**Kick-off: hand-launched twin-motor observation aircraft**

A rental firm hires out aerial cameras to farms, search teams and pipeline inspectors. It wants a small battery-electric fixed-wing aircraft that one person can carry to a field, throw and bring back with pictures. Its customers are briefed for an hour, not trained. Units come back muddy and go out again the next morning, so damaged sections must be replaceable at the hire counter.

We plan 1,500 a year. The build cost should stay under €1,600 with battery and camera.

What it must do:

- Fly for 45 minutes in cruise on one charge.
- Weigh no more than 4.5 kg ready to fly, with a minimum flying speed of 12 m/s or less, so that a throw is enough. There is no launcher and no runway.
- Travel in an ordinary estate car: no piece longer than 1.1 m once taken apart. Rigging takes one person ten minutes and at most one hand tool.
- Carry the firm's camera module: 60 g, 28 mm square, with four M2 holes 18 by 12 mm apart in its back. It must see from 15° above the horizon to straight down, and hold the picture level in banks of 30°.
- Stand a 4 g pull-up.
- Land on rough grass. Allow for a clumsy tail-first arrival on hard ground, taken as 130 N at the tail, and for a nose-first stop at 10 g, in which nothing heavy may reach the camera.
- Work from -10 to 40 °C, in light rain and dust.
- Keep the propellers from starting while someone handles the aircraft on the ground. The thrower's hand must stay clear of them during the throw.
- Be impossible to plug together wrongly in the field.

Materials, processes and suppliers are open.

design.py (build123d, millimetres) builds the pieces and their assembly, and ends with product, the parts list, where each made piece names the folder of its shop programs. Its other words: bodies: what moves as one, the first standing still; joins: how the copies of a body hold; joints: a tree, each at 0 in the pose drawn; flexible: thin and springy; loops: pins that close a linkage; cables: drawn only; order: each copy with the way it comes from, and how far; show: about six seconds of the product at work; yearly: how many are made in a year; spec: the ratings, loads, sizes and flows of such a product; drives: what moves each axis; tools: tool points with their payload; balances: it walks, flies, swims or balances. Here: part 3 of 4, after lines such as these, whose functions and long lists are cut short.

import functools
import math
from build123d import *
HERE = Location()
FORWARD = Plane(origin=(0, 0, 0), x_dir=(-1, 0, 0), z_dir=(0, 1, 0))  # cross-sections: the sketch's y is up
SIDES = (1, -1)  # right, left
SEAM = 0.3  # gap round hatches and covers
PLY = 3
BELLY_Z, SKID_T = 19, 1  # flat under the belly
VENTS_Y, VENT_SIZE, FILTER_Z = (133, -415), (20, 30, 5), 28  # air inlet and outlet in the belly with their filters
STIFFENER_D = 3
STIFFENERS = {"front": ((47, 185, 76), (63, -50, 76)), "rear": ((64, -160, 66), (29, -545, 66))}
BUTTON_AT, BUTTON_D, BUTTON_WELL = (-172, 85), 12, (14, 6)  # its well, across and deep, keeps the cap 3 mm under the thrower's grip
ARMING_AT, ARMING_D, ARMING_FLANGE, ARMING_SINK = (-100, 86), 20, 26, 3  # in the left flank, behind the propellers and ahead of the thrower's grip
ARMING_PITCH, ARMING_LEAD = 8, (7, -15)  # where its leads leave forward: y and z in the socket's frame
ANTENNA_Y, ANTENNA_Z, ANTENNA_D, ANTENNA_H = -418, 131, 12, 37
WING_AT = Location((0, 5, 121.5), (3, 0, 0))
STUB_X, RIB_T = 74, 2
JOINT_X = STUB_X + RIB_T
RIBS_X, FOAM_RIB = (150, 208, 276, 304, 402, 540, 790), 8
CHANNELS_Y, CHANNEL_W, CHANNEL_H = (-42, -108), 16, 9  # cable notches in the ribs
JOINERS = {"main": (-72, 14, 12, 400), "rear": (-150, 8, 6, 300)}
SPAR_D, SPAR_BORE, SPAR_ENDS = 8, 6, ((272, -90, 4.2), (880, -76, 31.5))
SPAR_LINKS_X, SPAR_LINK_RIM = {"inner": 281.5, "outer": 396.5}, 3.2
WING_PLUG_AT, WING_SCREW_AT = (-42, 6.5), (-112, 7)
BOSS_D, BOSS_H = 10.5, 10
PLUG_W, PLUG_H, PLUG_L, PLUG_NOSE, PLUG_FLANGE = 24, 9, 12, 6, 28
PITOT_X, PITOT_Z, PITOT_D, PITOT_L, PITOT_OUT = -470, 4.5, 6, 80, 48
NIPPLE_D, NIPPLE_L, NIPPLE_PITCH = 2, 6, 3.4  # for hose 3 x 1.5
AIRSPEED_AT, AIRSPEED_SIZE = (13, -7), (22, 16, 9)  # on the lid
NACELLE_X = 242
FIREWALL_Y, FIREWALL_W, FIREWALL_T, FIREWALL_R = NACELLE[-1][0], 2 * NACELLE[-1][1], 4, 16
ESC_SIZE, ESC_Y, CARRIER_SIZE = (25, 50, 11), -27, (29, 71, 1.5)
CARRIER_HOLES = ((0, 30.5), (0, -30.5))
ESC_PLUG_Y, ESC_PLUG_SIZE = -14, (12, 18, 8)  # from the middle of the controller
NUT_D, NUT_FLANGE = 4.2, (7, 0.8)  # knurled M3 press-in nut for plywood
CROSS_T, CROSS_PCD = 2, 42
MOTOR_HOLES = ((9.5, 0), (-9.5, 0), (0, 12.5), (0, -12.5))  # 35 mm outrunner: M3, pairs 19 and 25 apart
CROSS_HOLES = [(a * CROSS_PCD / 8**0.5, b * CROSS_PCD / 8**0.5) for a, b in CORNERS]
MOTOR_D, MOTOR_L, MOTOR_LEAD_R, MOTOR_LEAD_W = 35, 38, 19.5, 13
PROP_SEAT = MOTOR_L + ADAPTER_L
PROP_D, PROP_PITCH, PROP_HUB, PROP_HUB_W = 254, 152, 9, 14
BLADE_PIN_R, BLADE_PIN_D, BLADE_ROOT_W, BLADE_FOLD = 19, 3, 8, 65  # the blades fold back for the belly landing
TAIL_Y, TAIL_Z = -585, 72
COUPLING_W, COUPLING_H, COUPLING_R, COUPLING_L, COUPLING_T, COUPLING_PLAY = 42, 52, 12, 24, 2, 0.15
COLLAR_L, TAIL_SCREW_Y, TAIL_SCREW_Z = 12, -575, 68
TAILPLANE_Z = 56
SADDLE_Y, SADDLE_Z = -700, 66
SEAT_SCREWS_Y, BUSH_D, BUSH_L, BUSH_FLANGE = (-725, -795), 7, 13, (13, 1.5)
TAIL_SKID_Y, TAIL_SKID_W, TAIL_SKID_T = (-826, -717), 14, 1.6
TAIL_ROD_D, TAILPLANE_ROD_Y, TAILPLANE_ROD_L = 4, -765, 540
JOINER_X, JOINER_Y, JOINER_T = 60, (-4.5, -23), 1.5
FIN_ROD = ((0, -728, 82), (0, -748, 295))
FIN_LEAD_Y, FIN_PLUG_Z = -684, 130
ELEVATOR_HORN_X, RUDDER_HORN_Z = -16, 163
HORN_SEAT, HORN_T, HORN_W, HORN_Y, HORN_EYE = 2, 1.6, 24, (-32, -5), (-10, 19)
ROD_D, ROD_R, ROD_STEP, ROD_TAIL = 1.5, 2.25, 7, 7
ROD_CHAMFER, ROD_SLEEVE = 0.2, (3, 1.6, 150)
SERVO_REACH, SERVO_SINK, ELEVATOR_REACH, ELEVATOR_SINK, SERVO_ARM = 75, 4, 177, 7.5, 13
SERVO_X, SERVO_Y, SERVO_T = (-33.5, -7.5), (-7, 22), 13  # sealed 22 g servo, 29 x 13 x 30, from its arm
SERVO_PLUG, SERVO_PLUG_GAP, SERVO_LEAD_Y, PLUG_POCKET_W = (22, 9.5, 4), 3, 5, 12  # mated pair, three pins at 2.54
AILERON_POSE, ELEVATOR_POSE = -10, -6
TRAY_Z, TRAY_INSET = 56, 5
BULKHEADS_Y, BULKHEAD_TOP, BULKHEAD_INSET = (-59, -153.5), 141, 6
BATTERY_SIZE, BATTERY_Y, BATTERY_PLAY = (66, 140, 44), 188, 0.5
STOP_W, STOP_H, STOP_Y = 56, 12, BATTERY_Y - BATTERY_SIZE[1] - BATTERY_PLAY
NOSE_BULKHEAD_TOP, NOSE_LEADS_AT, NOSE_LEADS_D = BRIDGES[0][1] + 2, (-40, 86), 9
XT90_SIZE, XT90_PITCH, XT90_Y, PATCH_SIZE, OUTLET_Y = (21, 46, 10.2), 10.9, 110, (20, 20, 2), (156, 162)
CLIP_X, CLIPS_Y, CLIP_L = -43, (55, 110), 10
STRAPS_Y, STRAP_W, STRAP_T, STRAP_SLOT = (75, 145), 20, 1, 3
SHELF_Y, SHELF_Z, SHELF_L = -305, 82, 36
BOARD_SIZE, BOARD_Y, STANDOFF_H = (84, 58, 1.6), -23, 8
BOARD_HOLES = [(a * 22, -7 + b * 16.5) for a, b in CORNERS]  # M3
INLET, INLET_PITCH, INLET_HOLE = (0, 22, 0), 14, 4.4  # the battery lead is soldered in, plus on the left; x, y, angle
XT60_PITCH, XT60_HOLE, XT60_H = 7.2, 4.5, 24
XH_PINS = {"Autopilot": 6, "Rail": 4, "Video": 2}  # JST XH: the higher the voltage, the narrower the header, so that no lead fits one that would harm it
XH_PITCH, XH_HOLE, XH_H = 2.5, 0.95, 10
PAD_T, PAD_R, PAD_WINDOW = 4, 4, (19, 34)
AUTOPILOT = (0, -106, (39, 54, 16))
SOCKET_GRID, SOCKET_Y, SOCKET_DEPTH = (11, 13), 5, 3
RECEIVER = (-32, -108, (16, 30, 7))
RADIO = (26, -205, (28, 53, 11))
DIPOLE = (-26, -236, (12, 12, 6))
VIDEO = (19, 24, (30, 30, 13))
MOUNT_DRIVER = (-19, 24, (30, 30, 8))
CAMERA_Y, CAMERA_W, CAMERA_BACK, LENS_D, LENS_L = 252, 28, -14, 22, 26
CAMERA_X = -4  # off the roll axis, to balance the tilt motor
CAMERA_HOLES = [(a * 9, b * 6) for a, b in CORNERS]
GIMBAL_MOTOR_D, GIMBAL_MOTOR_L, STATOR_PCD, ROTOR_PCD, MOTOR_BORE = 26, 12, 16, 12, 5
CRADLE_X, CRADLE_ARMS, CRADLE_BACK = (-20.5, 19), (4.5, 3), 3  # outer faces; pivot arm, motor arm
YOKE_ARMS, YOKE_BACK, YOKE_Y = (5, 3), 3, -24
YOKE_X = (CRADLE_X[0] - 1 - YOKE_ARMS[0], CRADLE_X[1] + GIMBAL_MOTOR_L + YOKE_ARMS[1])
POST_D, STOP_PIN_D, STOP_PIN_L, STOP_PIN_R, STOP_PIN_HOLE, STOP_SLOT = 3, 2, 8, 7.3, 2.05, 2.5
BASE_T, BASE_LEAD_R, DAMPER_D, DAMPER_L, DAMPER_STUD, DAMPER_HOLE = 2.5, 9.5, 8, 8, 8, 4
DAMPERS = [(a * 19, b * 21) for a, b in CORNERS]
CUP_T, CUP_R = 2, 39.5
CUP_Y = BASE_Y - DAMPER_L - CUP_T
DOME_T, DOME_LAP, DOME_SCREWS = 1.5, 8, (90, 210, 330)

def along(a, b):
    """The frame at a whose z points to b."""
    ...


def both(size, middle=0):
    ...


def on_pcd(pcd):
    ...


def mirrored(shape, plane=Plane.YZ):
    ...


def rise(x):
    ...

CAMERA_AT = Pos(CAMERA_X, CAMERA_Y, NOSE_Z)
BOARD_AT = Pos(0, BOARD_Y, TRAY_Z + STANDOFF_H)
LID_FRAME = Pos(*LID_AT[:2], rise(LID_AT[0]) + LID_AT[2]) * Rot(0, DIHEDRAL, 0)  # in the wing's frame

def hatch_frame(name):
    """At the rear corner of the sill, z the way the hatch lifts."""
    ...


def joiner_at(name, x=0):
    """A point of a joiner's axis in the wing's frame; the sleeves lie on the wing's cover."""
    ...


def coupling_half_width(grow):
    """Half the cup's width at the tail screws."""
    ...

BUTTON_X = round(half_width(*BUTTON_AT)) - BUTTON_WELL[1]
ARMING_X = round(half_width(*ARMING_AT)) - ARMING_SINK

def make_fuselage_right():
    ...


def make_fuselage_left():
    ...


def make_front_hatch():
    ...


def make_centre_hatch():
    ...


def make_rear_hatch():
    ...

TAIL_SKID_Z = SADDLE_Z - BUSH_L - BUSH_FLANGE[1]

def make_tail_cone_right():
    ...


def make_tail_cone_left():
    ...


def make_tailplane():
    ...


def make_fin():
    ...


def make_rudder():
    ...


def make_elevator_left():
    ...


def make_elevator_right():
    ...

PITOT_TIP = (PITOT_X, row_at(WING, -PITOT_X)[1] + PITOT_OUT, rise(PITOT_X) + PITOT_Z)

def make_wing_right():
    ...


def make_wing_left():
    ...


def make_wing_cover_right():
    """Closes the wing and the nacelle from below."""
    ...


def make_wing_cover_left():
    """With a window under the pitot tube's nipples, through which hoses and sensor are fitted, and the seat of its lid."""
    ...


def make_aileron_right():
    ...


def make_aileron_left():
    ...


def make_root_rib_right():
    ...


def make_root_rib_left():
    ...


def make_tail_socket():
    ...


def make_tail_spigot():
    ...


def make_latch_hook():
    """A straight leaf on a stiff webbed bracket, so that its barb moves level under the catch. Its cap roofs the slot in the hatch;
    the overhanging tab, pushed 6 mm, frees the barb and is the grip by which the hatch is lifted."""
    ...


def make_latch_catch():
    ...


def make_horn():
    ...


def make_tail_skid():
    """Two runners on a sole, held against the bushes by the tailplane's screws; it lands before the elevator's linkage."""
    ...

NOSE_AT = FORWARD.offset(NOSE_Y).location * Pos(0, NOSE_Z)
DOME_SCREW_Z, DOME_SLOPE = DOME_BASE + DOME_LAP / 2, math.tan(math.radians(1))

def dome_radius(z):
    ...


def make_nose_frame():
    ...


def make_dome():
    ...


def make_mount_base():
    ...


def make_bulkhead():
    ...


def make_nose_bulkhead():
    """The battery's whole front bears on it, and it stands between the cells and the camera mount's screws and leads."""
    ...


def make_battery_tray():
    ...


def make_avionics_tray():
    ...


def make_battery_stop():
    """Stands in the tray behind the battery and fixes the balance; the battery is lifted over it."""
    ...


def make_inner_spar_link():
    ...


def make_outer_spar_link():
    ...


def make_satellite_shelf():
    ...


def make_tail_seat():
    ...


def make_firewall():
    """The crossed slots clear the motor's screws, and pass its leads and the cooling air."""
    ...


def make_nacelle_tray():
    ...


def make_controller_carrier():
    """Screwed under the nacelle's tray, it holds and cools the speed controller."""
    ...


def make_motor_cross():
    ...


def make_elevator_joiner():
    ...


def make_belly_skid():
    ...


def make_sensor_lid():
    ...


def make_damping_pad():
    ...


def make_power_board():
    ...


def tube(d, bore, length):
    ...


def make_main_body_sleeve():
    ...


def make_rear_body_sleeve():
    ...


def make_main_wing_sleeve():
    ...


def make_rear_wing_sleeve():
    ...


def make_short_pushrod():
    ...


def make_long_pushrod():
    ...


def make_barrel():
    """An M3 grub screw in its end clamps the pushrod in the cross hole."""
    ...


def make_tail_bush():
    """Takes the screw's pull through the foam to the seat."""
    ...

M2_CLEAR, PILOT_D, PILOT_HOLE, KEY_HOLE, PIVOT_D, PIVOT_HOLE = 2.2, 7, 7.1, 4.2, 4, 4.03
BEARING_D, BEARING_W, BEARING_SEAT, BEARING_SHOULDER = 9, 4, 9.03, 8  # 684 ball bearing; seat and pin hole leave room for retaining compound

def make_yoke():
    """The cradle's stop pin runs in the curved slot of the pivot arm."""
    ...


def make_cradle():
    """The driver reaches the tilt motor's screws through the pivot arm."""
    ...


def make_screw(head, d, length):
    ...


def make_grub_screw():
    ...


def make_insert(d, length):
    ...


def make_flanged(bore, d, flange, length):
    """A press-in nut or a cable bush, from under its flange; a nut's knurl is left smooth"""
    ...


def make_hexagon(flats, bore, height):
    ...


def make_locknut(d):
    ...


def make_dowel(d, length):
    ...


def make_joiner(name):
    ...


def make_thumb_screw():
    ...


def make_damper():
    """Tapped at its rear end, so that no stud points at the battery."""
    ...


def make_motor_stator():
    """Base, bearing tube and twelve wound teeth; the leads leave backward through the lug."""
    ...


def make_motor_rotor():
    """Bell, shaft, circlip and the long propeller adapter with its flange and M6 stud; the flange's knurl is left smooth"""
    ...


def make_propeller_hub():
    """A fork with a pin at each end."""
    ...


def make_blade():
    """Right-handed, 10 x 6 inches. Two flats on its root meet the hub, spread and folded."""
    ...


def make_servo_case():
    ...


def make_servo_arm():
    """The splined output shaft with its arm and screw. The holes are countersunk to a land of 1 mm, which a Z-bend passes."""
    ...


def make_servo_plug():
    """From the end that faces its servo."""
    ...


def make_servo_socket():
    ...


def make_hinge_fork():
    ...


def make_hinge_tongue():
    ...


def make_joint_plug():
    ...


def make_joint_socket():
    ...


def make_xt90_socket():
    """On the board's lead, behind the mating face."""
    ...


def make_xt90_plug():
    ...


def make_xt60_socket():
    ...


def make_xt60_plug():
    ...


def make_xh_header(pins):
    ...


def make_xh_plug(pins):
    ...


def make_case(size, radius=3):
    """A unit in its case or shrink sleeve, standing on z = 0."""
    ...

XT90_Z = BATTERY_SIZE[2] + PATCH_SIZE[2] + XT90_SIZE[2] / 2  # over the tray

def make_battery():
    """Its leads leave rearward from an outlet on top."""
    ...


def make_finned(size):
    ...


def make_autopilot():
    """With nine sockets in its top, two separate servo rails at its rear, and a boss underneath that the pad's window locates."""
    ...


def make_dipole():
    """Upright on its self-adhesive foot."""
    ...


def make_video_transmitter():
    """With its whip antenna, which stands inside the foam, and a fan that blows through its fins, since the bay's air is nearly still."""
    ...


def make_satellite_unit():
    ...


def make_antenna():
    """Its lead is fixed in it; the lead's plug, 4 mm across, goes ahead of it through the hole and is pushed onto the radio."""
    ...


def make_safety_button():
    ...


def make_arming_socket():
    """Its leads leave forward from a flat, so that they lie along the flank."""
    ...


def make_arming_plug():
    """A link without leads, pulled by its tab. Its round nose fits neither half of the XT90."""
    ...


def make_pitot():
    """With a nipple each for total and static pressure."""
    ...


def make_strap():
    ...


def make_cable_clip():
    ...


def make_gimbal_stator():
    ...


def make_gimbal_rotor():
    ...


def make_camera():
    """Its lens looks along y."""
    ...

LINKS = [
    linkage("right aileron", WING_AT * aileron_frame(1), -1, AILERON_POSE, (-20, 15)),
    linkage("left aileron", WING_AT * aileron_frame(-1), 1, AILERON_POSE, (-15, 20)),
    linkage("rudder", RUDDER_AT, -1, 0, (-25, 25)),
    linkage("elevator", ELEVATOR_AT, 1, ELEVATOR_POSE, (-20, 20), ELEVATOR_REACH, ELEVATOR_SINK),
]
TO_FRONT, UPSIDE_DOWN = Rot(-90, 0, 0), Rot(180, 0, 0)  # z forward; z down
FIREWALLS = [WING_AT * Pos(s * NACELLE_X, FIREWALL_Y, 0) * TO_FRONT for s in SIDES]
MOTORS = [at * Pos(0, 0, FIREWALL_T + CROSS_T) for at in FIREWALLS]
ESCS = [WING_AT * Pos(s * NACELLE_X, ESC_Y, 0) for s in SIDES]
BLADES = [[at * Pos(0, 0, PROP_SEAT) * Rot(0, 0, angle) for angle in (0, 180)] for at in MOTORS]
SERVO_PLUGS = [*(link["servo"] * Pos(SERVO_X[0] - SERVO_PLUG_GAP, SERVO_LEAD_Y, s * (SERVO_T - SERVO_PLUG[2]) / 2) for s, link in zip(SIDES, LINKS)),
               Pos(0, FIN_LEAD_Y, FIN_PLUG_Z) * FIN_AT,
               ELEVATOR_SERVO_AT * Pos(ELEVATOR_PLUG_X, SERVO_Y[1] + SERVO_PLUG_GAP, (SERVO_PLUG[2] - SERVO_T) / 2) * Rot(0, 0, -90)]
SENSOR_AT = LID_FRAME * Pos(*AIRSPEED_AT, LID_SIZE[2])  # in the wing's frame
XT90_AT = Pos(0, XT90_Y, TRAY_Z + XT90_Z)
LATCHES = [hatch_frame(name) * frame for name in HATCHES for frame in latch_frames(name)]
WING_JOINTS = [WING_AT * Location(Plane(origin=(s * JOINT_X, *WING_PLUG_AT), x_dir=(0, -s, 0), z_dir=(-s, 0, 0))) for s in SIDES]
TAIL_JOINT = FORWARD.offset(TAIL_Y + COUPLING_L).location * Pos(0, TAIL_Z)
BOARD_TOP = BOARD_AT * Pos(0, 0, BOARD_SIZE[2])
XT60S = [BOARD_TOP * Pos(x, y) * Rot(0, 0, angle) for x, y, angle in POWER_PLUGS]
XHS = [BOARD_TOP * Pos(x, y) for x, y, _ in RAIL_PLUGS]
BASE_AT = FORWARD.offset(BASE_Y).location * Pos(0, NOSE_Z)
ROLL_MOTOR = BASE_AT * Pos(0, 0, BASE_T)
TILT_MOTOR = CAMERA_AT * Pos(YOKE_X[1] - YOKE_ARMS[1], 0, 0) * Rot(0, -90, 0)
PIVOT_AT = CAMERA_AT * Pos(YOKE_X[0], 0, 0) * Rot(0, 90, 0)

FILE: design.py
STIFFENER_ENDS = {name: [[(s * x, y, z) for x, y, z in ends] for s in SIDES] for name, ends in STIFFENERS.items()}


def outward(side, x, y, z):
    """At that distance to the right or left, with z pointing away from the middle."""
    return Pos(side * x, y, z) * Rot(0, side * 90, 0)


def on_tray(unit, lift=0):
    return Pos(unit[0], unit[1], TRAY_Z + lift)


if __name__ == "__main__":
    rib_right, rib_left, bulkhead, hook, catch = make_root_rib_right(), make_root_rib_left(), make_bulkhead(), make_latch_hook(), make_latch_catch()
    main_sleeve, rear_sleeve, spar = make_main_wing_sleeve(), make_rear_wing_sleeve(), tube(SPAR_D, SPAR_BORE, math.dist(*SPAR_ENDS))
    stiffeners = {name: tube(STIFFENER_D, 0, math.dist(*ends)) for name, ends in STIFFENERS.items()}
    firewall, nacelle_tray, cross, stator, rotor = make_firewall(), make_nacelle_tray(), make_motor_cross(), make_motor_stator(), make_motor_rotor()
    esc, washer, locknut, thumb_screw, bush = make_finned(ESC_SIZE), tube(12, 6.4, 1.6), make_locknut(6), make_thumb_screw(), make_tail_bush()
    servo, arm, horn, barrel, grub, short_rod = make_servo_case(), make_servo_arm(), make_horn(), make_barrel(), make_grub_screw(), make_short_pushrod()
    fork, tongue, plug, socket, strap, damper = make_hinge_fork(), make_hinge_tongue(), make_joint_plug(), make_joint_socket(), make_strap(), make_damper()
    xt60_socket, xt60_plug, xh_header, xh_plug, standoff = make_xt60_socket(), make_xt60_plug(), make_xh_header(XH_PINS["Rail"]), make_xh_plug(XH_PINS["Rail"]), make_hexagon(5.5, 3, STANDOFF_H)
    gimbal_stator, gimbal_rotor, locknut_m3, clip, vent_filter = make_gimbal_stator(), make_gimbal_rotor(), make_locknut(3), make_cable_clip(), make_case(VENT_SIZE, 1)
    carrier, inner_link, outer_link, esc_plug = make_controller_carrier(), make_inner_spar_link(), make_outer_spar_link(), make_case(ESC_PLUG_SIZE, 2)
    hub, blade_right, blade_left, servo_plug, servo_socket = make_propeller_hub(), make_blade(), mirrored(make_blade()), make_servo_plug(), make_servo_socket()
    m2x5, m3x5, m3x6, m3x20, tapping = make_screw("pan", 2, 5), make_screw("button", 3, 5), make_screw("button", 3, 6), make_screw("button", 3, 20), make_screw("pan", 2.2, 6.5)
    insert_m3, insert_m5, long_nut, short_nut = make_insert(3, 4), make_insert(5, 8), make_flanged(3, NUT_D, NUT_FLANGE, 3.5), make_flanged(3, NUT_D, NUT_FLANGE, 2.8)
    assembly = Compound(children=[
        make_fuselage_left(),  # Fuselage left-1
        make_fuselage_right(),  # Fuselage right-1
        hatch_frame("front") * make_front_hatch(),  # Front hatch-1
        hatch_frame("centre") * make_centre_hatch(),  # Centre hatch-1
        hatch_frame("rear") * make_rear_hatch(),  # Rear hatch-1
        *[at * hook for at in LATCHES],  # Latch hook
        *[at * catch for at in LATCHES],  # Latch catch
        Pos(0, 0, BELLY_Z - SKID_T) * make_belly_skid(),  # Belly skid-1
        *[along(*ends) * stiffeners["front"] for ends in STIFFENER_ENDS["front"]],  # Front stiffener
        *[along(*ends) * stiffeners["rear"] for ends in STIFFENER_ENDS["rear"]],  # Rear stiffener
        *[FORWARD.offset(y).location * bulkhead for y in BULKHEADS_Y],  # Bulkhead
        Pos(0, 0, TRAY_Z - PLY) * make_battery_tray(),  # Battery tray-1
        Pos(0, 0, TRAY_Z - PLY) * make_avionics_tray(),  # Avionics tray-1
        FORWARD.offset(BATTERY_Y).location * make_nose_bulkhead(),  # Nose bulkhead-1
        FORWARD.offset(STOP_Y - PLY).location * Pos(0, TRAY_Z) * make_battery_stop(),  # Battery stop-1
        *[Pos(CLIP_X, y, TRAY_Z) * clip for y in CLIPS_Y],  # Cable clip
        *[Pos(0, y, FILTER_Z) * vent_filter for y in VENTS_Y],  # Vent filter
        Pos(0, 0, SHELF_Z - PLY) * make_satellite_shelf(),  # Satellite shelf-1
        WING_AT * outward(1, *joiner_at("main", -JOINT_X)) * make_main_body_sleeve(),  # Main body sleeve-1
        WING_AT * outward(1, *joiner_at("rear", -JOINT_X)) * make_rear_body_sleeve(),  # Rear body sleeve-1
        *[WING_AT * Pos(s * JOINT_X, 0, 0) * rib_right for s in SIDES],  # Root rib right
        *[WING_AT * Pos(s * JOINT_X, 0, 0) * rib_left for s in SIDES],  # Root rib left
        *[at * socket for at in (*WING_JOINTS, TAIL_JOINT)],  # Joint socket
        *[at * plug for at in (*WING_JOINTS, TAIL_JOINT * Pos(0, 0, -SEAM))],  # Joint plug
        make_tail_socket(),  # Tail socket-1
        Pos(0, BATTERY_Y - BATTERY_SIZE[1] / 2, TRAY_Z) * make_battery(),  # Battery-1
        Pos(0, XT90_Y + XT90_SIZE[1] / 4, TRAY_Z + BATTERY_SIZE[2]) * make_case(PATCH_SIZE, 2),  # Plug patch-1
        XT90_AT * make_xt90_plug(),  # Battery plug-1
        XT90_AT * make_xt90_socket(),  # Battery socket-1
        *[Pos(0, y, TRAY_Z + (BATTERY_SIZE[2] - PLY) / 2) * strap for y in STRAPS_Y],  # Battery strap
        BOARD_AT * make_power_board(),  # Power board-1
        *[BOARD_AT * Pos(x, y, -STANDOFF_H) * standoff for x, y in BOARD_HOLES],  # Standoff
        *[BOARD_TOP * Pos(x, y) * m3x5 for x, y in BOARD_HOLES],  # Board screw
        *[BOARD_AT * Pos(x, y, -STANDOFF_H - PLY) * UPSIDE_DOWN * m3x6 for x, y in BOARD_HOLES],  # Standoff screw
        *[at * xt60_socket for at in XT60S],  # Power socket
        *[at * xt60_plug for at in XT60S],  # Power plug
        XHS[0] * make_xh_header(XH_PINS["Autopilot"]),  # Autopilot header-1
        XHS[0] * make_xh_plug(XH_PINS["Autopilot"]),  # Autopilot plug-1
        *[at * xh_header for at in XHS[1:3]],  # Rail header
        *[at * xh_plug for at in XHS[1:3]],  # Rail plug
        XHS[3] * make_xh_header(XH_PINS["Video"]),  # Video header-1
        XHS[3] * make_xh_plug(XH_PINS["Video"]),  # Video plug-1
        on_tray(AUTOPILOT) * make_damping_pad(),  # Damping pad-1
        on_tray(AUTOPILOT, PAD_T) * make_autopilot(),  # Autopilot-1
        on_tray(RECEIVER) * make_case(RECEIVER[2], 2),  # Receiver-1
        on_tray(DIPOLE) * make_dipole(),  # Receiver antenna-1
        on_tray(RADIO) * make_case(RADIO[2]),  # Telemetry radio-1
        on_tray(VIDEO) * make_video_transmitter(),  # Video transmitter-1
        on_tray(MOUNT_DRIVER) * make_case(MOUNT_DRIVER[2]),  # Mount driver-1
        Pos(0, SHELF_Y, SHELF_Z) * make_satellite_unit(),  # Satellite unit-1
        Pos(0, ANTENNA_Y, ANTENNA_Z) * make_antenna(),  # Antenna-1
        outward(1, BUTTON_X, *BUTTON_AT) * make_safety_button(),  # Safety button-1
        outward(-1, ARMING_X, *ARMING_AT) * make_arming_socket(),  # Arming socket-1
        outward(-1, ARMING_X, *ARMING_AT) * make_arming_plug(),  # Arming plug-1
        NOSE_AT * make_nose_frame(),  # Nose frame-1
        NOSE_AT * make_dome(),  # Dome-1
        *[NOSE_AT * Rot(0, 0, a) * outward(1, dome_radius(DOME_SCREW_Z - 2), 0, DOME_SCREW_Z) * tapping for a in DOME_SCREWS],  # Dome screw
        *[BASE_AT * Pos(x, y, -DAMPER_L) * damper for x, y in DAMPERS],  # Damper
        *[BASE_AT * Pos(x, y, -DAMPER_L - CUP_T) * UPSIDE_DOWN * m3x5 for x, y in DAMPERS],  # Damper screw
        BASE_AT * make_mount_base(),  # Mount base-1
        *[BASE_AT * Pos(x, y, BASE_T) * locknut_m3 for x, y in DAMPERS],  # Base nut
        *[at * gimbal_stator for at in (ROLL_MOTOR, TILT_MOTOR)],  # Gimbal stator
        *[at * gimbal_rotor for at in (ROLL_MOTOR, TILT_MOTOR)],  # Gimbal rotor
        *[at * Pos(x, y, -t) * UPSIDE_DOWN * m2x5 for at, t in ((ROLL_MOTOR, BASE_T), (TILT_MOTOR, YOKE_ARMS[1])) for x, y in on_pcd(STATOR_PCD)],  # Stator screw
        *[at * Pos(x, y, GIMBAL_MOTOR_L + t) * m2x5 for at, t in ((ROLL_MOTOR, YOKE_BACK), (TILT_MOTOR, CRADLE_ARMS[1])) for x, y in on_pcd(ROTOR_PCD)],  # Rotor screw
        CAMERA_AT * make_yoke(),  # Yoke-1
        CAMERA_AT * outward(1, YOKE_X[1], 0, 0) * make_flanged(MOTOR_BORE, PILOT_D, (9, 0.8), YOKE_ARMS[1] - 0.1),  # Cable bush-1
        CAMERA_AT * make_cradle(),  # Cradle-1
        PIVOT_AT * tube(BEARING_D, 5.7, BEARING_W),  # Bearing outer ring-1
        PIVOT_AT * tube(5.6, PIVOT_D, BEARING_W),  # Bearing inner ring-1
        PIVOT_AT * make_dowel(PIVOT_D, 10),  # Pivot pin-1
        CAMERA_AT * outward(1, CRADLE_X[0] + CRADLE_ARMS[0] - STOP_PIN_L, -STOP_PIN_R, 0) * make_dowel(STOP_PIN_D, STOP_PIN_L),  # Stop pin-1
        CAMERA_AT * make_camera(),  # Camera-1
        *[CAMERA_AT * Pos(x, CAMERA_BACK - CRADLE_BACK, z) * Rot(90, 0, 0) * m2x5 for x, z in CAMERA_HOLES],  # Camera screw
        WING_AT * outward(1, *joiner_at("main", -JOINERS["main"][3])) * make_joiner("main"),  # Main joiner-1
        WING_AT * outward(1, *joiner_at("rear", -JOINERS["rear"][3])) * make_joiner("rear"),  # Rear joiner-1
        WING_AT * make_wing_right(),  # Wing right-1
        WING_AT * make_wing_left(),  # Wing left-1
        WING_AT * make_wing_cover_right(),  # Wing cover right-1
        WING_AT * make_wing_cover_left(),  # Wing cover left-1
        *[WING_AT * outward(s, *joiner_at("main", JOINT_X)) * main_sleeve for s in SIDES],  # Main wing sleeve
        *[WING_AT * outward(s, *joiner_at("rear", JOINT_X)) * rear_sleeve for s in SIDES],  # Rear wing sleeve
        *[WING_AT * along(*((s * x, y, z) for x, y, z in SPAR_ENDS)) * spar for s in SIDES],  # Outer spar
        *[WING_AT * Plane.YZ.offset(s * SPAR_LINKS_X["inner"] - PLY / 2).location * inner_link for s in SIDES],  # Inner spar link
        *[WING_AT * Plane.YZ.offset(s * SPAR_LINKS_X["outer"] - PLY / 2).location * outer_link for s in SIDES],  # Outer spar link
        *[WING_AT * outward(-s, -JOINT_X, *WING_SCREW_AT) * insert_m5 for s in SIDES],  # Wing insert
        *[WING_AT * outward(-s, BOSS_H - STUB_X, *WING_SCREW_AT) * thumb_screw for s in SIDES],  # Wing screw
        WING_AT * Pos(PITOT_TIP) * Rot(90, 0, 0) * make_pitot(),  # Pitot tube-1

        WING_AT * LID_FRAME * make_sensor_lid(),  # Sensor lid-1
        WING_AT * SENSOR_AT * make_case(AIRSPEED_SIZE, 2),  # Airspeed sensor-1
        *[at * firewall for at in FIREWALLS],  # Firewall
        *[WING_AT * Pos(s * NACELLE_X, 0, 0) * nacelle_tray for s in SIDES],  # Nacelle tray
        *[at * esc for at in ESCS],  # Speed controller
        *[at * Pos(0, ESC_PLUG_Y, ESC_SIZE[2]) * esc_plug for at in ESCS],  # Controller plug
        *[at * Pos(0, 0, -CARRIER_SIZE[2]) * carrier for at in ESCS],  # Controller carrier
        *[at * Pos(x, y, PLY) * short_nut for at in ESCS for x, y in CARRIER_HOLES],  # Carrier nut
        *[at * Pos(x, y, -CARRIER_SIZE[2]) * UPSIDE_DOWN * m3x5 for at in ESCS for x, y in CARRIER_HOLES],  # Carrier screw
        *[at * Pos(x, y) * UPSIDE_DOWN * long_nut for at in FIREWALLS for x, y in CROSS_HOLES],  # Firewall nut
        *[at * Pos(0, 0, -CROSS_T) * cross for at in MOTORS],  # Motor cross
        *[at * Pos(x, y) * m3x6 for at in MOTORS for x, y in CROSS_HOLES],  # Cross screw
        *[at * Pos(x, y, -CROSS_T) * UPSIDE_DOWN * m3x6 for at in MOTORS for x, y in MOTOR_HOLES],  # Motor screw
        *[at * stator for at in MOTORS],  # Motor stator
        *[at * rotor for at in MOTORS],  # Motor rotor
        BLADES[0][0] * hub,  # Propeller right-1
        *[at * blade_right for at in BLADES[0]],  # Blade right
        BLADES[1][0] * hub,  # Propeller left-1
        *[at * blade_left for at in BLADES[1]],  # Blade left
        *[at * Pos(0, 0, PROP_SEAT + PROP_HUB) * washer for at in MOTORS],  # Propeller washer
        *[at * Pos(0, 0, PROP_SEAT + PROP_HUB + 1.6) * locknut for at in MOTORS],  # Propeller nut
        make_tail_cone_left(),  # Tail cone left-1
        make_tail_cone_right(),  # Tail cone right-1
        make_tail_spigot(),  # Tail spigot-1
        *[outward(s, coupling_half_width(-COUPLING_PLAY) - 0.1, TAIL_SCREW_Y, TAIL_SCREW_Z) * insert_m3 for s in SIDES],  # Tail insert
        *[outward(s, coupling_half_width(COUPLING_T) + 0.02, TAIL_SCREW_Y, TAIL_SCREW_Z) * m3x6 for s in SIDES],  # Tail screw
        Pos(0, 0, SADDLE_Z) * make_tail_seat(),  # Tail seat-1
        *[Pos(0, y, SADDLE_Z + PLY) * short_nut for y in SEAT_SCREWS_Y],  # Seat nut
        make_tailplane(),  # Tailplane-1
        outward(1, -TAILPLANE_ROD_L / 2, TAILPLANE_ROD_Y, TAILPLANE_Z) * tube(TAIL_ROD_D, 3, TAILPLANE_ROD_L),  # Tailplane spar-1
        *[Pos(0, y, SADDLE_Z - BUSH_L) * bush for y in SEAT_SCREWS_Y],  # Tail bush
        make_tail_skid(),  # Tail skid-1
        *[Pos(0, y, TAIL_SKID_Z - TAIL_SKID_T) * UPSIDE_DOWN * m3x20 for y in SEAT_SCREWS_Y],  # Tailplane screw
        make_fin(),  # Fin-1
        along(*FIN_ROD) * tube(TAIL_ROD_D, 3, math.dist(*FIN_ROD)),  # Fin spar-1
        LINKS[0]["surface"] * make_aileron_right(),  # Aileron right-1
        LINKS[1]["surface"] * make_aileron_left(),  # Aileron left-1
        LINKS[2]["surface"] * make_rudder(),  # Rudder-1
        LINKS[3]["surface"] * make_elevator_left(),  # Elevator left-1
        LINKS[3]["surface"] * make_elevator_right(),  # Elevator right-1
        LINKS[3]["surface"] * Pos(ELEVATOR_HORN_X, 0, HORN_SEAT - JOINER_T) * make_elevator_joiner(),  # Elevator joiner-1
        *[link["at"] * Pos(x, 0, 0) * fork for link in LINKS for x in link["hinges"]],  # Hinge fork
        *[link["surface"] * Pos(x, 0, 0) * tongue for link in LINKS for x in link["hinges"]],  # Hinge tongue
        *[link["servo"] * servo for link in LINKS],  # Servo
        *[link["arm"] * arm for link in LINKS],  # Servo arm
        *[at * servo_plug for at in SERVO_PLUGS],  # Servo plug
        *[at * servo_socket for at in SERVO_PLUGS],  # Servo socket
        *[link["horn"] * horn for link in LINKS],  # Horn
        *[link["barrel"] * barrel for link in LINKS],  # Barrel
        *[link["barrel"] * Pos(0, 0, ROD_D / 2 + 4) * grub for link in LINKS],  # Grub screw
        *[link["rod"] * short_rod for link in LINKS[:3]],  # Short pushrod
        LINKS[3]["rod"] * make_long_pushrod(),  # Long pushrod-1
        LINKS[3]["rod"] * Pos(0, -22, 0) * Rot(90, 0, 0) * tube(*ROD_SLEEVE),  # Pushrod sleeve-1
    ])


# The product


def copies(piece, *numbers):
    return [f"{piece}-{n}" for n in numbers]


def four(piece, which=0):
    """One pattern of four."""
    return copies(piece, *range(4 * which + 1, 4 * which + 5))


def point(at, *offset):
    return [round(v, 3) for v in (at * Pos(*offset or (0, 0, 0))).position]


def way(at, *direction):
    return [round(v, 5) for v in ((at * Pos(*direction)).position - at.position).normalized()]


def made(material, finish, *names):
    return {name: {"folder": name.lower().replace(" ", "_"), "material": material, "finish": finish} for name in names}


def unit(name, finish, grams, material="ABS", **more):
    return {"bought": name, "finish": finish, "material": material, "grams": grams, **more}


def stock(name, *pieces, finish="blackened steel"):
    return {piece: {"bought": name, "finish": finish} for piece in pieces}


def thread(d, start, end, male=False):
    return {"male": male, "d": d, "pitch": {2: 0.4, 3: 0.5, 5: 0.8, 6: 1}[d], "from": list(start), "to": list(end)}


def put(what, direction=None, travel=40, **more):
    return {"put": [what] if isinstance(what, str) else what, **({"from": list(direction), "travel": travel} if direction else {}), **more}


def group(name, *steps):
    return {"group": name, "steps": list(steps)}


RIGHT, LEFT, AHEAD, AFT, UP, DOWN = (1, 0, 0), (-1, 0, 0), (0, 1, 0), (0, -1, 0), (0, 0, 1), (0, 0, -1)
LIGHT, DARK, BLACK, CARBON = "#aab4b8 plastic", "#4f6070 plastic", "#1c1f22 plastic", "#17181a plastic"
MOTOR, SERVO = "brushless outrunner motor 3536 with long propeller adapter, 850 rpm/V, 14.8 V 400 W, 36 A for 60 s", "metal-gear servo 22 g, sealed to IP67, 29 x 13 x 30, 6 V, 0.35 N m, 1.3 A at stall"
GIMBAL_MOTOR, ESC = "brushless gimbal motor 2204, 12 V 3 W, hollow shaft, magnetic encoder", "brushless speed controller 40 A, 14.8 V, with motor brake and keyed inlet plug"
HINGE_POINT, JOINT_PLUG, SERVO_PAIR = "pinned nylon hinge point 2.5 mm", "keyed blind-mate connector pair with floating contacts, 2 of 40 A and 10 signal", "servo connector pair, 3 pins, 3 A"
XT90, XT60 = "XT90 anti-spark connector pair, 90 A", "XT60 connector pair, 60 A"
ARMING_PAIR = "round arming socket with link plug, two 5.5 mm anti-spark contacts, 90 A"
BOARD_PLUGS = [*((f"Power socket-{n}", f"Power plug-{n}") for n in (1, 2)), *((f"{kind} header-{n}", f"{kind} plug-{n}") for kind, n in (("Autopilot", 1), ("Rail", 1), ("Rail", 2), ("Video", 1)))]
HALVES = ("Fuselage left-1", "Fuselage right-1")
CONES = ("Tail cone left-1", "Tail cone right-1")
HAND = {1: "right", -1: "left"}
# Per control surface: the pieces that carry its fixed and its moving hinge halves, its servo and its horn; and its pushrod
CONTROLS = [
    (["Wing right-1"] * 3, ["Aileron right-1"] * 3, ["Wing right-1"], "Aileron right-1", ["Short pushrod-1"]),
    (["Wing left-1"] * 3, ["Aileron left-1"] * 3, ["Wing left-1"], "Aileron left-1", ["Short pushrod-2"]),
    (["Fin-1"] * 2, ["Rudder-1"] * 2, ["Fin-1"], "Rudder-1", ["Short pushrod-3"]),
    (["Tailplane-1"] * 4, ["Elevator left-1"] * 2 + ["Elevator right-1"] * 2, CONES, "Elevator joiner-1", ["Long pushrod-1", "Pushrod sleeve-1"]),
]


def hinge_numbers(k):
    first = sum(len(link["hinges"]) for link in LINKS[:k]) + 1
    return range(first, first + len(LINKS[k]["hinges"]))


def glued(piece, *others):
    return [[piece, other, "glue"] for other in others]


def control_joins(k):
    fixed, moving, beds, seat, _ = CONTROLS[k]
    return [*glued(f"Servo-{k + 1}", *beds), *glued(f"Servo socket-{k + 1}", beds[-1]), *glued(f"Horn-{k + 1}", seat),
            *([f"Hinge {half}-{n}", foam, "glue"] for half, foams in (("fork", fixed), ("tongue", moving)) for n, foam in zip(hinge_numbers(k), foams))]


def control_bodies(k):
    name, n = LINKS[k]["name"], k + 1
    return {name: [*dict.fromkeys([*CONTROLS[k][1], CONTROLS[k][3]]), f"Horn-{n}", *copies("Hinge tongue", *hinge_numbers(k))],
            f"{name} servo arm": [f"Servo arm-{n}"], f"{name} pushrod": [*CONTROLS[k][4], f"Barrel-{n}", f"Grub screw-{n}"]}


def control_joints(link):
    name, axis = link["name"], way(link["at"], *RIGHT)
    return [{"name": name, "type": "hinge", "on": "airframe", "moves": name, "at": point(link["at"]), "axis": axis, "range": link["range"]},
            {"name": f"{name} servo", "type": "hinge", "on": "airframe", "moves": f"{name} servo arm", "at": point(link["servo"]), "axis": axis},
            {"name": f"{name} Z-bend", "type": "hinge", "on": f"{name} servo arm", "moves": f"{name} pushrod", "at": point(link["rod"], -ROD_STEP / 2, 0, 0), "axis": axis}]


def blade_joints(s):
    """The blades fly out as the propeller spins, and fold back when it stops or they meet the ground."""
    hand = HAND[s]
    return [{"name": f"{hand} blade {n}", "type": "hinge", "on": f"{hand} propeller", "moves": f"{hand} blade {n}", "at": point(at, 0, BLADE_PIN_R, PROP_HUB / 2), "axis": way(at, *LEFT),
             "range": [0, BLADE_FOLD], "holds_by": "load"} for n, at in enumerate(BLADES[SIDES.index(s)], 1)]


def servo_steps(k, direction, plug_from=None):
    """The lead that was laid in the open foam ends in a socket beside the servo, which is plugged in from outside."""
    return [put(copies("Servo socket", k + 1) + copies("Servo plug", k + 1), plug_from or direction), put(copies("Servo", k + 1) + copies("Servo arm", k + 1), direction)]


def surface_steps(k, *first):
    """Builds a control surface with its hinges, horn and barrel aside, and pushes it into its fixed surface."""
    link, n = LINKS[k], k + 1
    return [group(link["name"], *first, put(f"Horn-{n}", way(link["horn"], *DOWN)), put(f"Barrel-{n}", way(link["at"], *RIGHT), 12),
                  put(copies("Hinge fork", *hinge_numbers(k)) + copies("Hinge tongue", *hinge_numbers(k)), way(link["surface"], *AHEAD))),
            put("@" + link["name"], way(link["at"], *AFT))]


def rod_steps(k):
    """The Z-bend is hooked into the arm, and the surface is swung over until its barrel slips onto the rod."""
    rod, *sleeves = CONTROLS[k][4]
    return [put(rod, in_place="threaded"), *(put(sleeve, along=rod) for sleeve in sleeves), put(f"Grub screw-{k + 1}", way(LINKS[k]["at"], *RIGHT), 8)]


def wing_joins(s):
    n, hand = SIDES.index(s) + 1, HAND[s]
    wing, cover, rib, flank, half = f"Wing {hand}-1", f"Wing cover {hand}-1", f"Root rib {hand}-{n}", f"Root rib {HAND[-s]}-{n}", f"Fuselage {hand}-1"
    return [*glued(wing, cover, rib, f"Main wing sleeve-{n}", f"Rear wing sleeve-{n}", f"Outer spar-{n}", f"Firewall-{n}", f"Nacelle tray-{n}"),
            *glued(rib, cover, f"Main wing sleeve-{n}", f"Rear wing sleeve-{n}", f"Joint plug-{n}"), [f"Wing insert-{n}", rib, "press"],
            *glued(f"Firewall-{n}", cover, f"Nacelle tray-{n}"), *glued(f"Speed controller-{n}", f"Controller carrier-{n}"),
            *(join for place in ("Inner", "Outer") for join in glued(f"{place} spar link-{n}", wing, f"Main wing sleeve-{n}", f"Outer spar-{n}")),
            *([nut, f"Nacelle tray-{n}", "press"] for nut in copies("Carrier nut", 2 * n - 1, 2 * n)),
            *([nut, f"Firewall-{n}", "press"] for nut in four("Firewall nut", n - 1)),
            *glued(flank, half, "Main body sleeve-1", "Rear body sleeve-1", f"Joint socket-{n}"), *glued(half, f"Front stiffener-{n}", f"Rear stiffener-{n}")]


def wing_steps(s):
    k, hand = SIDES.index(s), HAND[s]
    n, inward, below, ahead = k + 1, (-s, 0, 0), way(WING_AT, *DOWN), way(WING_AT, *AHEAD)
    back, above, pair = [-v for v in ahead], way(WING_AT, *UP), (2 * n - 1, 2 * n)
    along_spar = way(WING_AT * along(*((s * x, y, z) for x, y, z in SPAR_ENDS)), *UP)
    return [group(f"{hand} wing", put(f"Wing {hand}-1"),
                  group(f"{hand} spar", put(f"Main wing sleeve-{n}"), put([f"Inner spar link-{n}", f"Outer spar link-{n}"], (s, 0, 0), 130), put(f"Outer spar-{n}", along_spar, 140)),
                  put(f"@{hand} spar", below, 60), put(f"Rear wing sleeve-{n}", below, 60),
                  group(f"{hand} root", put(f"Root rib {hand}-{n}"), put(f"Wing insert-{n}", inward), put(f"Joint plug-{n}", (s, 0, 0))), put(f"@{hand} root", inward),
                  group(f"{hand} firewall", put(f"Firewall-{n}"), put(four("Firewall nut", k), back), put(f"Nacelle tray-{n}", back), put(copies("Carrier nut", *pair), above)),
                  put(f"@{hand} firewall", ahead, 100),
                  put(f"Wing cover {hand}-1", below, 80),
                  *([put("Pitot tube-1", ahead, 70), group("sensor", put("Sensor lid-1"), put("Airspeed sensor-1", above)), put("@sensor", way(WING_AT * LID_FRAME, *DOWN))] if s < 0 else []),
                  group(f"{hand} controller", put(f"Controller carrier-{n}"), put([f"Speed controller-{n}", f"Controller plug-{n}"], above)), put(f"@{hand} controller", below, 60), put(copies("Carrier screw", *pair), below),
                  *servo_steps(k, way(LINKS[k]["horn"] * Rot(-AILERON_POSE * s, 0, 0), *DOWN)),
                  *surface_steps(k, put(f"Aileron {hand}-1")), *rod_steps(k),
                  group(f"{hand} motor", put([f"Motor stator-{n}", f"Motor rotor-{n}"]), put(f"Motor cross-{n}", back), put(four("Motor screw", k), back)),
                  put(f"@{hand} motor", ahead), put(four("Cross screw", k), ahead, 45)),
            put(f"@{hand} wing", (s, 0, 0), 360), put(f"Wing screw-{n}", inward, 22)]


def hatch_steps(k, name):
    hooks = [put(f"Latch hook-{n + 1}", way(LATCHES[n], *AFT), 30) for n in (2 * k, 2 * k + 1)]
    return [group(f"{name} hatch", put(f"{name.capitalize()} hatch-1"), *hooks), put(f"@{name} hatch", way(hatch_frame(name), *UP), 90)]


# Harness

RED, BLUE, ORANGE, GREY, SLEEVED = "red rubber", "blue rubber", "#d9822b rubber", "grey rubber", "black rubber"
BATTERY_LEAD_D, POWER_D, LOOM_D, COAX_D, LEAD_D, THIN_D, FINE_D = 6, 4.2, 3, 2.5, 2, 1.5, 1


def cable(d, finish, leaves, places, arrives, at=HERE, bodies=()):
    """A lead through its places in the frame at; between its ends it runs as its neighbours lie. bodies: those of its last places."""
    spots = [Vector(p) for p in places]
    ways = [leaves, *((b - a).normalized() * (c - b).length + (c - b).normalized() * (b - a).length for a, b, c in zip(spots, spots[1:], spots[2:])), arrives]
    carriers = ["airframe"] * (len(spots) - len(bodies)) + list(bodies)
    return {"d": d, "finish": finish, "through": [[body, point(at, *spot), way(at, *heading)] for body, spot, heading in zip(carriers, spots, ways)]}


def socket_of(column, row):
    """One of the nine sockets in the autopilot's top."""
    return point(on_tray(AUTOPILOT, PAD_T), column * SOCKET_GRID[0], SOCKET_Y + row * SOCKET_GRID[1], AUTOPILOT[2][2] - SOCKET_DEPTH)


def servo_rail(x):
    """The left rail feeds the wings, the right one the tail."""
    return point(on_tray(AUTOPILOT, PAD_T), x, 6 - AUTOPILOT[2][1] / 2, AUTOPILOT[2][2] + SOCKET_DEPTH)


def face_of(unit, x, end, z):
    """On a unit's front (1) or rear (-1) face, or along its top."""
    return point(on_tray(unit), x, end * unit[2][1] / 2, z)


def servo_lead(k, end):
    """From a servo's plug to its case."""
    return cable(LEAD_D, ORANGE, way(SERVO_PLUGS[k], *RIGHT), [point(SERVO_PLUGS[k]), end], way(SERVO_PLUGS[k], *RIGHT))


def wing_cables(s):
    k, outboard, (y, z) = SIDES.index(s), (s, 0, 0), WING_PLUG_AT
    socket, plug, pair = s * (JOINT_X - PLUG_L), s * (JOINT_X + PLUG_L), WING_AT.inverse() * SERVO_PLUGS[k]
    to_esc = lambda dy: [(plug, y + dy, z - 1), (s * RIBS_X[1], y + dy, z), (s * (NACELLE_X - ESC_PLUG_SIZE[0] / 2), y + dy, ESC_SIZE[2] + ESC_PLUG_SIZE[2] / 2)]
    past_esc = lambda dy: [(plug, y + dy, z + 3), (s * RIBS_X[0], y + dy, z + 3), (s * RIBS_X[1], y + dy, z + 3), (s * NACELLE_X, y + dy - 8, 12), (s * RIBS_X[2], y + dy, z + 3), (s * RIBS_X[3], y + dy, z + 3), (s * RIBS_X[4], y + dy, z + 3)]
    cables = []
    for finish, pole, dy in ((RED, -1, 0.5), (SLEEVED, 1, 5)):
        x0, y0, z0 = point(XT60S[k], pole * XT60_PITCH / 2, 0, XT60_H)
        cables += [cable(POWER_D, finish, UP, [(x0, y0, z0), (s * 41, y0 - 12, z0 + 26), point(WING_AT, socket, y + dy, z)], outboard),
                   cable(POWER_D, finish, outboard, to_esc(dy), outboard, WING_AT)]
    for finish, dx in zip((RED, BLUE, SLEEVED), (-POWER_D, 0, POWER_D)):
        x = s * NACELLE_X + dx
        cables.append(cable(POWER_D, finish, AHEAD, [(x, ESC_Y + ESC_SIZE[1] / 2, 8.5), (x, FIREWALL_Y + FIREWALL_T + CROSS_T, MOTOR_LEAD_R)], AHEAD, WING_AT))
    cables += [cable(LOOM_D, SLEEVED, UP, [servo_rail(s * 5 - 9), (s * 15 - 5, -110, 105), (s * 30, -62, 104), (s * 40, -46, 117), point(WING_AT, socket, y - 5, z)], outboard),
               cable(LEAD_D, GREY, outboard, to_esc(-3), outboard, WING_AT),
               cable(LEAD_D, ORANGE, outboard, [*past_esc(-4), (s * 432, -62, 6), (s * 462, -88, 5.5), (s * RIBS_X[5], CHANNELS_Y[1], rise(RIBS_X[5]) + 4),
                                                point(pair, -SERVO_PLUG[0] - 16, 0, 0), point(pair, -SERVO_PLUG[0], 0, 0)], way(pair, *RIGHT), WING_AT),
               servo_lead(k, point(SERVO_PLUGS[k], SERVO_PLUG_GAP, 0, 0))]
    if s < 0:
        cables += [cable(LEAD_D, GREY, UP, [socket_of(-1, 0), (-18, -91, 93), (-33, -62, 99), (-44, -49, 114), point(WING_AT, socket, y - 8.5, z)], outboard),
                   cable(LEAD_D, GREY, outboard, [*past_esc(-6), (-426, y - 9, 14), point(SENSOR_AT, 2, 4, AIRSPEED_SIZE[2])], DOWN, WING_AT),
                   *(cable(LOOM_D, "white rubber", AFT, [(PITOT_X + x, PITOT_TIP[1] - PITOT_L - NIPPLE_L, PITOT_TIP[2]), point(SENSOR_AT, -AIRSPEED_SIZE[0] / 2, x, 6)], RIGHT, WING_AT) for x in both(NIPPLE_PITCH))]
    return cables


def to_nose(lane, dz):
    """Side by side through the clips on the tray, then through the nose bulkhead to the nose frame."""
    x, z = NOSE_LEADS_AT[0], NOSE_LEADS_AT[1] + dz
    clips = [(CLIP_X + lane, y, TRAY_Z + 2.5) for middle in CLIPS_Y for y in both(2 * CLIP_L, middle)]
    return [*clips, (x + lane / 2 - 2, 155, z - 12), (x - 1, BATTERY_Y - 3, z), (x + 1.5, BATTERY_Y + 5, z), (x + 9, BATTERY_Y + 9, z), (-9, BATTERY_Y + 9, z), (-1, CUP_Y + 1.5, z)]


def in_mount(*places):
    """From the crossing of roll and tilt axis."""
    return [point(CAMERA_AT, x - CAMERA_X, y, z) for x, y, z in places]


def to_camera(s):
    """Through both hollow shafts, over (1) or under (-1) the tilt motor."""
    return in_mount(*((x, y, s * z) for x, y, z in ((-0.8, -41, 0.8), (-0.8, -30, 0.7), (-0.8, -24.5, 1.4), (-0.3, -21.3, 7), (8, -21, 15), (26, -15, 15), (36, -4, 7.5), (32.5, 0, 1.2), (26, 0, 0.9), (CAMERA_X + CAMERA_W / 2, 0, 0.9))))


def beside_driver(y, z):
    return point(on_tray(MOUNT_DRIVER), -MOUNT_DRIVER[2][0] / 2, y, z)


TAIL_PLUG_Y = TAIL_Y + COUPLING_L - SEAM - PLUG_L
CABLES = [
    *(cable(BATTERY_LEAD_D, finish, AFT, [(s * XT90_PITCH / 2, OUTLET_Y[0], TRAY_Z + XT90_Z), point(XT90_AT, s * XT90_PITCH / 2, XT90_SIZE[1] / 2, 0)], AFT) for finish, s in ((RED, -1), (SLEEVED, 1))),
    cable(BATTERY_LEAD_D, SLEEVED, AFT, [point(XT90_AT, XT90_PITCH / 2, -XT90_SIZE[1] / 2, 0), (6, 45, 113), (6.5, 10, 102), point(BOARD_TOP, INLET_PITCH / 2, INLET[1], 0)], DOWN),
    # The plus lead goes to the arming socket and back to the board
    cable(BATTERY_LEAD_D, RED, AFT, [point(XT90_AT, -XT90_PITCH / 2, -XT90_SIZE[1] / 2, 0), (-9, 58, 112), (-28, 30, 108), (-46, 2, 97), (-47, -28, 86), (-42, -57.5, 80),
                                     point(outward(-1, ARMING_X, *ARMING_AT), -ARMING_PITCH / 2, *ARMING_LEAD)], AFT),
    cable(BATTERY_LEAD_D, RED, AHEAD, [point(outward(-1, ARMING_X, *ARMING_AT), ARMING_PITCH / 2, *ARMING_LEAD), (-39, -57.5, 93), (-30, -36, 104), (-13, -20, 106),
                                       point(BOARD_TOP, -INLET_PITCH / 2, INLET[1], 0)], DOWN),
    *wing_cables(1), *wing_cables(-1),
    cable(LOOM_D, GREY, UP, [point(XHS[0], 0, 0, XH_H), (-5, -68, 95), socket_of(0, 1)], DOWN),
    cable(LOOM_D, RED, UP, [point(XHS[1], 0, 0, XH_H), (9, -68, 98), (-4, -108, 99), servo_rail(-9)], DOWN),
    cable(LOOM_D, RED, UP, [point(XHS[2], 0, 0, XH_H), (29, -68, 95), (18, -108, 98), servo_rail(13)], DOWN),
    cable(LOOM_D, RED, UP, [point(XHS[3], 0, 0, XH_H), (-28, -28, 96), (-24, 0, 92), face_of(MOUNT_DRIVER, -4, -0.4, MOUNT_DRIVER[2][2])], DOWN),
    cable(LEAD_D, RED, RIGHT, [face_of(MOUNT_DRIVER, MOUNT_DRIVER[2][0] / 2, 0, 4), face_of(VIDEO, -VIDEO[2][0] / 2, 0, 4)], RIGHT),
    cable(THIN_D, GREY, UP, [face_of(RECEIVER, 0, -0.4, RECEIVER[2][2]), (-22, -114, 86), socket_of(-1, -1)], DOWN),
    cable(THIN_D, SLEEVED, AFT, [face_of(RECEIVER, 0, -1, 4), face_of(DIPOLE, 0, 1, 3)], AFT),
    cable(THIN_D, GREY, UP, [face_of(MOUNT_DRIVER, 3, -0.6, MOUNT_DRIVER[2][2]), (-16, -2, 84), (-19, -40, 92), (-15, -74, 91), socket_of(-1, 1)], DOWN),
    cable(LOOM_D, GREY, AHEAD, [face_of(RADIO, 0, 1, 6), (26, -156, 72), (21, -130, 94), socket_of(1, -1)], DOWN),
    cable(LEAD_D, SLEEVED, AHEAD, [(0, SHELF_Y + 25, SHELF_Z + 4), (-2, -200, 96), (0, -134, 100), socket_of(0, -1)], DOWN),
    cable(LEAD_D, RED, LEFT, [(BUTTON_X - 14, *BUTTON_AT), (37, -158, 88), (24, -116, 91), socket_of(1, 0)], DOWN),
    cable(COAX_D, SLEEVED, AFT, [face_of(RADIO, 0, -1, 6), (18, -305, 66), (5, -390, 82), (0, ANTENNA_Y, ANTENNA_Z - 14)], UP),
    cable(LOOM_D, SLEEVED, UP, [servo_rail(5), (5, -147, 95), (4, -200, 76), (0, SHELF_Y, TAIL_Z), point(TAIL_JOINT, 0, 0, PLUG_L)], AFT),
    cable(LEAD_D, ORANGE, AFT, [(7, TAIL_PLUG_Y, TAIL_Z), point(SERVO_PLUGS[3], -SERVO_PLUG[0], 0, 0)], AFT),
    servo_lead(3, point(SERVO_PLUGS[3], SERVO_PLUG_GAP, 0, 0)),
    cable(LEAD_D, ORANGE, AFT, [(-4, TAIL_PLUG_Y, TAIL_Z), (-2, -660, 67), (0, FIN_LEAD_Y + 4, 72), (0, FIN_LEAD_Y, 84), point(SERVO_PLUGS[2], -SERVO_PLUG[0], 0, 0)], UP),
    servo_lead(2, point(LINKS[2]["servo"], SERVO_X[0], 13, SERVO_SINK)),
    cable(LEAD_D, BLUE, LEFT, [beside_driver(-3, 2.5), (CLIP_X - 1, 32, TRAY_Z + 2.5), *to_nose(-2.3, -3), point(ROLL_MOTOR, 0, -BASE_LEAD_R, 0)], AHEAD),
    cable(THIN_D, BLUE, LEFT, [beside_driver(5, 2.5), *to_nose(-0.4, 0.7), *in_mount((1, -41, 0), (0.6, -30, 0), (1.8, -24.5, 0), (7.5, -21.5, 0), (18, -21.5, 0), (25, -GIMBAL_MOTOR_D / 2, 0))], AHEAD, bodies=["yoke"] * 5),
    cable(FINE_D, GREY, LEFT, [beside_driver(8, 2.5), *to_nose(1, -1), *to_camera(-1)], LEFT, bodies=["yoke"] * 8 + ["camera"]),
    cable(THIN_D, SLEEVED, LEFT, [face_of(VIDEO, -VIDEO[2][0] / 2, 0.5, 10), (-30, 32, 66), (-39, 37, 62), *to_nose(2.4, 2.5), *to_camera(1)], LEFT, bodies=["yoke"] * 8 + ["camera"]),
]

product = {
    "name": "Hand-launched twin-motor observation aircraft",
    "yearly": 1500,
    "balances": True,  # it flies; it lands on its two skids with the blades folded back
    "pieces": {
        # The airframe is rigid polyurethane foam with a closed skin, 150 kg/m3: its thin shells weigh what a thick bead-foam airframe does
        **made("foam", LIGHT, "Fuselage left", "Fuselage right", "Front hatch", "Tail cone left", "Tail cone right", "Fin", "Rudder"),
        **made("foam", "#8c9aa3 plastic", "Rear hatch"),
        **made("foam", DARK, "Wing right", "Wing left", "Wing cover right", "Wing cover left", "Aileron right", "Aileron left", "Tailplane", "Elevator left", "Elevator right"),
        **made("foam", "#2a3138 plastic", "Centre hatch", "Damping pad"),  # the pad is a soft grade
        **made("PA6-GF30", BLACK, "Root rib right", "Root rib left", "Horn"),
        **made("PA6", BLACK, "Latch catch", "Tail skid"),
        "Latch hook": {"folder": "latch_hook", "material": "PA6", "finish": BLACK, "flexible": True},
        **made("ASA", "#7b868c plastic", "Tail socket", "Tail spigot"),
        **made("PC", BLACK, "Nose frame", "Mount base", "Belly skid"),
        **made("PC", DARK, "Sensor lid"),
        **made("PC", "clear", "Dome"),
        **made("PC", "white plastic", "Main body sleeve", "Rear body sleeve", "Main wing sleeve", "Rear wing sleeve"),
        **made("plywood", "plywood", "Bulkhead", "Nose bulkhead", "Battery tray", "Avionics tray", "Battery stop", "Satellite shelf", "Tail seat", "Firewall", "Nacelle tray", "Inner spar link", "Outer spar link"),
        **made("aluminium 5052-H32", "black anodised aluminium", "Motor cross", "Elevator joiner", "Controller carrier"),
        **made("aluminium 6061-T6", "black anodised aluminium", "Yoke", "Cradle"),
        **made("aluminium 6061-T6", "aluminium", "Tail bush"),
        **made("spring steel", "zinc steel", "Short pushrod", "Long pushrod"),
        **made("brass C360", "brass", "Barrel"),
        **made("FR4", "green plastic", "Power board"),
        "Main joiner": unit("carbon tube 14 x 12 x 800", CARBON, 51, "carbon fibre"),
        "Rear joiner": unit("carbon tube 8 x 6 x 600", CARBON, 20, "carbon fibre"),
        "Outer spar": unit("carbon tube 8 x 6 x 609", CARBON, 21, "carbon fibre"),
        "Tailplane spar": unit("carbon tube 4 x 3 x 540", CARBON, 5, "carbon fibre"),
        "Fin spar": unit("carbon tube 4 x 3 x 214", CARBON, 2, "carbon fibre"),
        "Pushrod sleeve": unit("carbon tube 3 x 1.6 x 150", CARBON, 1.2, "carbon fibre"),
        "Vent filter": unit("reticulated filter foam 20 x 30 x 5", "black fabric", 0.1, "foam"),
        "Cable clip": unit("self-adhesive cable clip 12 x 10", "white plastic", 0.3, "PA6"),
        "Cable bush": unit("flanged nylon cable bush 7 x 5", "white plastic", 0.1, "PA6"),
        "Front stiffener": unit("glass-fibre rod 3 x 236", "white plastic", 3, "glass fibre"),
        "Rear stiffener": unit("glass-fibre rod 3 x 387", "white plastic", 5, "glass fibre"),
        "Motor stator": unit(MOTOR, "#a8642c paint", 58, "aluminium", threads=[thread(3, (x, y, 0), (x, y, 6)) for x, y in MOTOR_HOLES]),
        "Motor rotor": unit(MOTOR, "black anodised aluminium", 61, "aluminium", threads=[thread(6, (0, 0, PROP_SEAT + 7), (0, 0, PROP_SEAT + 19.5), True)]),
        **{f"{piece} {hand}": unit(f"folding propeller 10 x 6, {hand}-handed", finish, grams, material)
           for hand in HAND.values() for piece, finish, grams, material in (("Propeller", "black anodised aluminium", 9, "aluminium"), ("Blade", "#5a6170 plastic", 6, "PA6-GF30"))},
        "Speed controller": unit(ESC, "#24488c plastic", 36),
        "Controller plug": unit(ESC, "yellow plastic", 3, "PA6"),
        "Servo": unit(SERVO, BLACK, 20),
        "Servo arm": unit(SERVO, "white plastic", 2, "PA6"),
        "Servo plug": unit(SERVO_PAIR, BLACK, 0.4, "PA6"),
        "Servo socket": unit(SERVO_PAIR, BLACK, 0.6, "PA6"),
        "Hinge fork": unit(HINGE_POINT, "#8c9aa3 plastic", 0.2, "PA6"),
        "Hinge tongue": unit(HINGE_POINT, "#8c9aa3 plastic", 0.2, "PA6"),
        "Gimbal stator": unit(GIMBAL_MOTOR, "aluminium", 12, "aluminium", threads=[thread(2, (x, y, 0), (x, y, 3.5)) for x, y in on_pcd(STATOR_PCD)]),
        "Gimbal rotor": unit(GIMBAL_MOTOR, "black anodised aluminium", 10, "aluminium", threads=[thread(2, (x, y, GIMBAL_MOTOR_L), (x, y, 9)) for x, y in on_pcd(ROTOR_PCD)]),
        "Camera": unit("camera module 4K with lens and inertial sensor, 12 V 3 W", "#30343a paint", 60, "aluminium", threads=[thread(2, (x, CAMERA_BACK, z), (x, CAMERA_BACK + 4, z)) for x, z in CAMERA_HOLES]),
        "Damper": unit("rubber bobbin 8 x 8 with a steel stud M3 x 8 and a tapped insert M3", "black rubber", 1.4, "rubber", threads=[thread(3, (0, 0, 0), (0, 0, DAMPER_HOLE)), thread(3, (0, 0, DAMPER_L), (0, 0, DAMPER_L + DAMPER_STUD), True)]),
        "Battery": unit("lithium battery pack 4S, 14.8 V 10 Ah, with protection board, 100 A fuse and thermistor", "#2f7a46 plastic", 900),
        "Battery plug": unit(XT90, "yellow plastic", 8, "PA6"),
        "Battery socket": unit(XT90, "yellow plastic", 7, "PA6"),
        "Plug patch": unit("self-adhesive hook-and-loop patch 20 x 20", "black fabric", 0.3, "fabric"),
        "Battery strap": unit("rubber-faced hook-and-loop strap 20 x 300", "black fabric", 4, "fabric"),
        "Autopilot": unit("flight controller board in its case, with two inertial sensors, barometer and two servo rails, 5 V 2 W", "#2b2e33 plastic", 40),
        "Receiver": unit("control receiver 2.4 GHz, 5 V 0.3 W", BLACK, 6),
        "Receiver antenna": unit("sleeve dipole antenna 2.4 GHz with lead and U.FL plug", BLACK, 2),
        "Telemetry radio": unit("telemetry transmitter and receiver module 868 MHz, 5 V 1 W", "#b8452c plastic", 20),
        "Video transmitter": unit("video transmitter 5.8 GHz with whip antenna and cooling fan, 12 V 4.3 W", "aluminium", 28, "aluminium"),
        "Mount driver": unit("two-axis brushless gimbal controller board, 12 V 1 W", "#24488c plastic", 9),
        "Satellite unit": unit("satellite receiver with compass, 5 V 0.5 W", BLACK, 30),
        "Antenna": unit("stub antenna 868 MHz with 300 mm lead and MMCX plug", BLACK, 8),
        "Safety button": unit("safety push button with lamp, 3.3 V", BLACK, 3),
        "Arming socket": unit(ARMING_PAIR, BLACK, 12, "PA6"),
        "Arming plug": unit(ARMING_PAIR, "#c23a2b plastic", 10, "PA6"),
        "Pitot tube": unit("pitot-static tube 6 x 80", "aluminium", 4, "aluminium"),
        "Airspeed sensor": unit("differential pressure sensor, 5 V 0.02 W", BLACK, 4),
        "Joint socket": unit(JOINT_PLUG, "#2f7a46 plastic", 5, "PBT-GF30"),
        "Joint plug": unit(JOINT_PLUG, "#2f7a46 plastic", 5, "PBT-GF30"),
        "Power socket": unit(XT60, "yellow plastic", 3.5, "PA6"),
        "Power plug": unit(XT60, "yellow plastic", 3.5, "PA6"),
        **{f"{kind} {half}": unit(f"JST XH connector pair, {pins} pins, 3 A", "white plastic", pins / 10, "PA6") for kind, pins in XH_PINS.items() for half in ("header", "plug")},
        "Standoff": unit("aluminium hexagon spacer M3 x 8", "aluminium", 0.4, "aluminium", threads=[thread(3, (0, 0, 0), (0, 0, STANDOFF_H))]),
        "Wing screw": unit("nylon thumb screw M5 x 20", BLACK, 2, "PA6", threads=[thread(5, (0, 0, 0), (0, 0, -20), True)]),
        **{name: unit(f"knurled flanged press-in nut M3, shank {NUT_D} x {shank}", "brass", 0.4, "brass", threads=[thread(3, (0, 0, NUT_FLANGE[1]), (0, 0, -shank))])
           for name, shank in (("Firewall nut", 3.5), ("Carrier nut", 2.8), ("Seat nut", 2.8))},
        # Steel machine screws and grub screws are set in a thread-locking compound that is safe on plastics.
        **stock("ISO7380 M3x5", "Board screw", "Carrier screw", "Damper screw"),
        **stock("ISO7380 M3x20", "Tailplane screw"),
        **stock("ISO10511 M3", "Base nut", finish="zinc steel"),
        **stock("ISO7380 M3x6", "Standoff screw", "Cross screw", "Motor screw", "Tail screw"),
        **stock("ISO7045 M2x5", "Stator screw", "Rotor screw", "Camera screw", finish="stainless steel"),
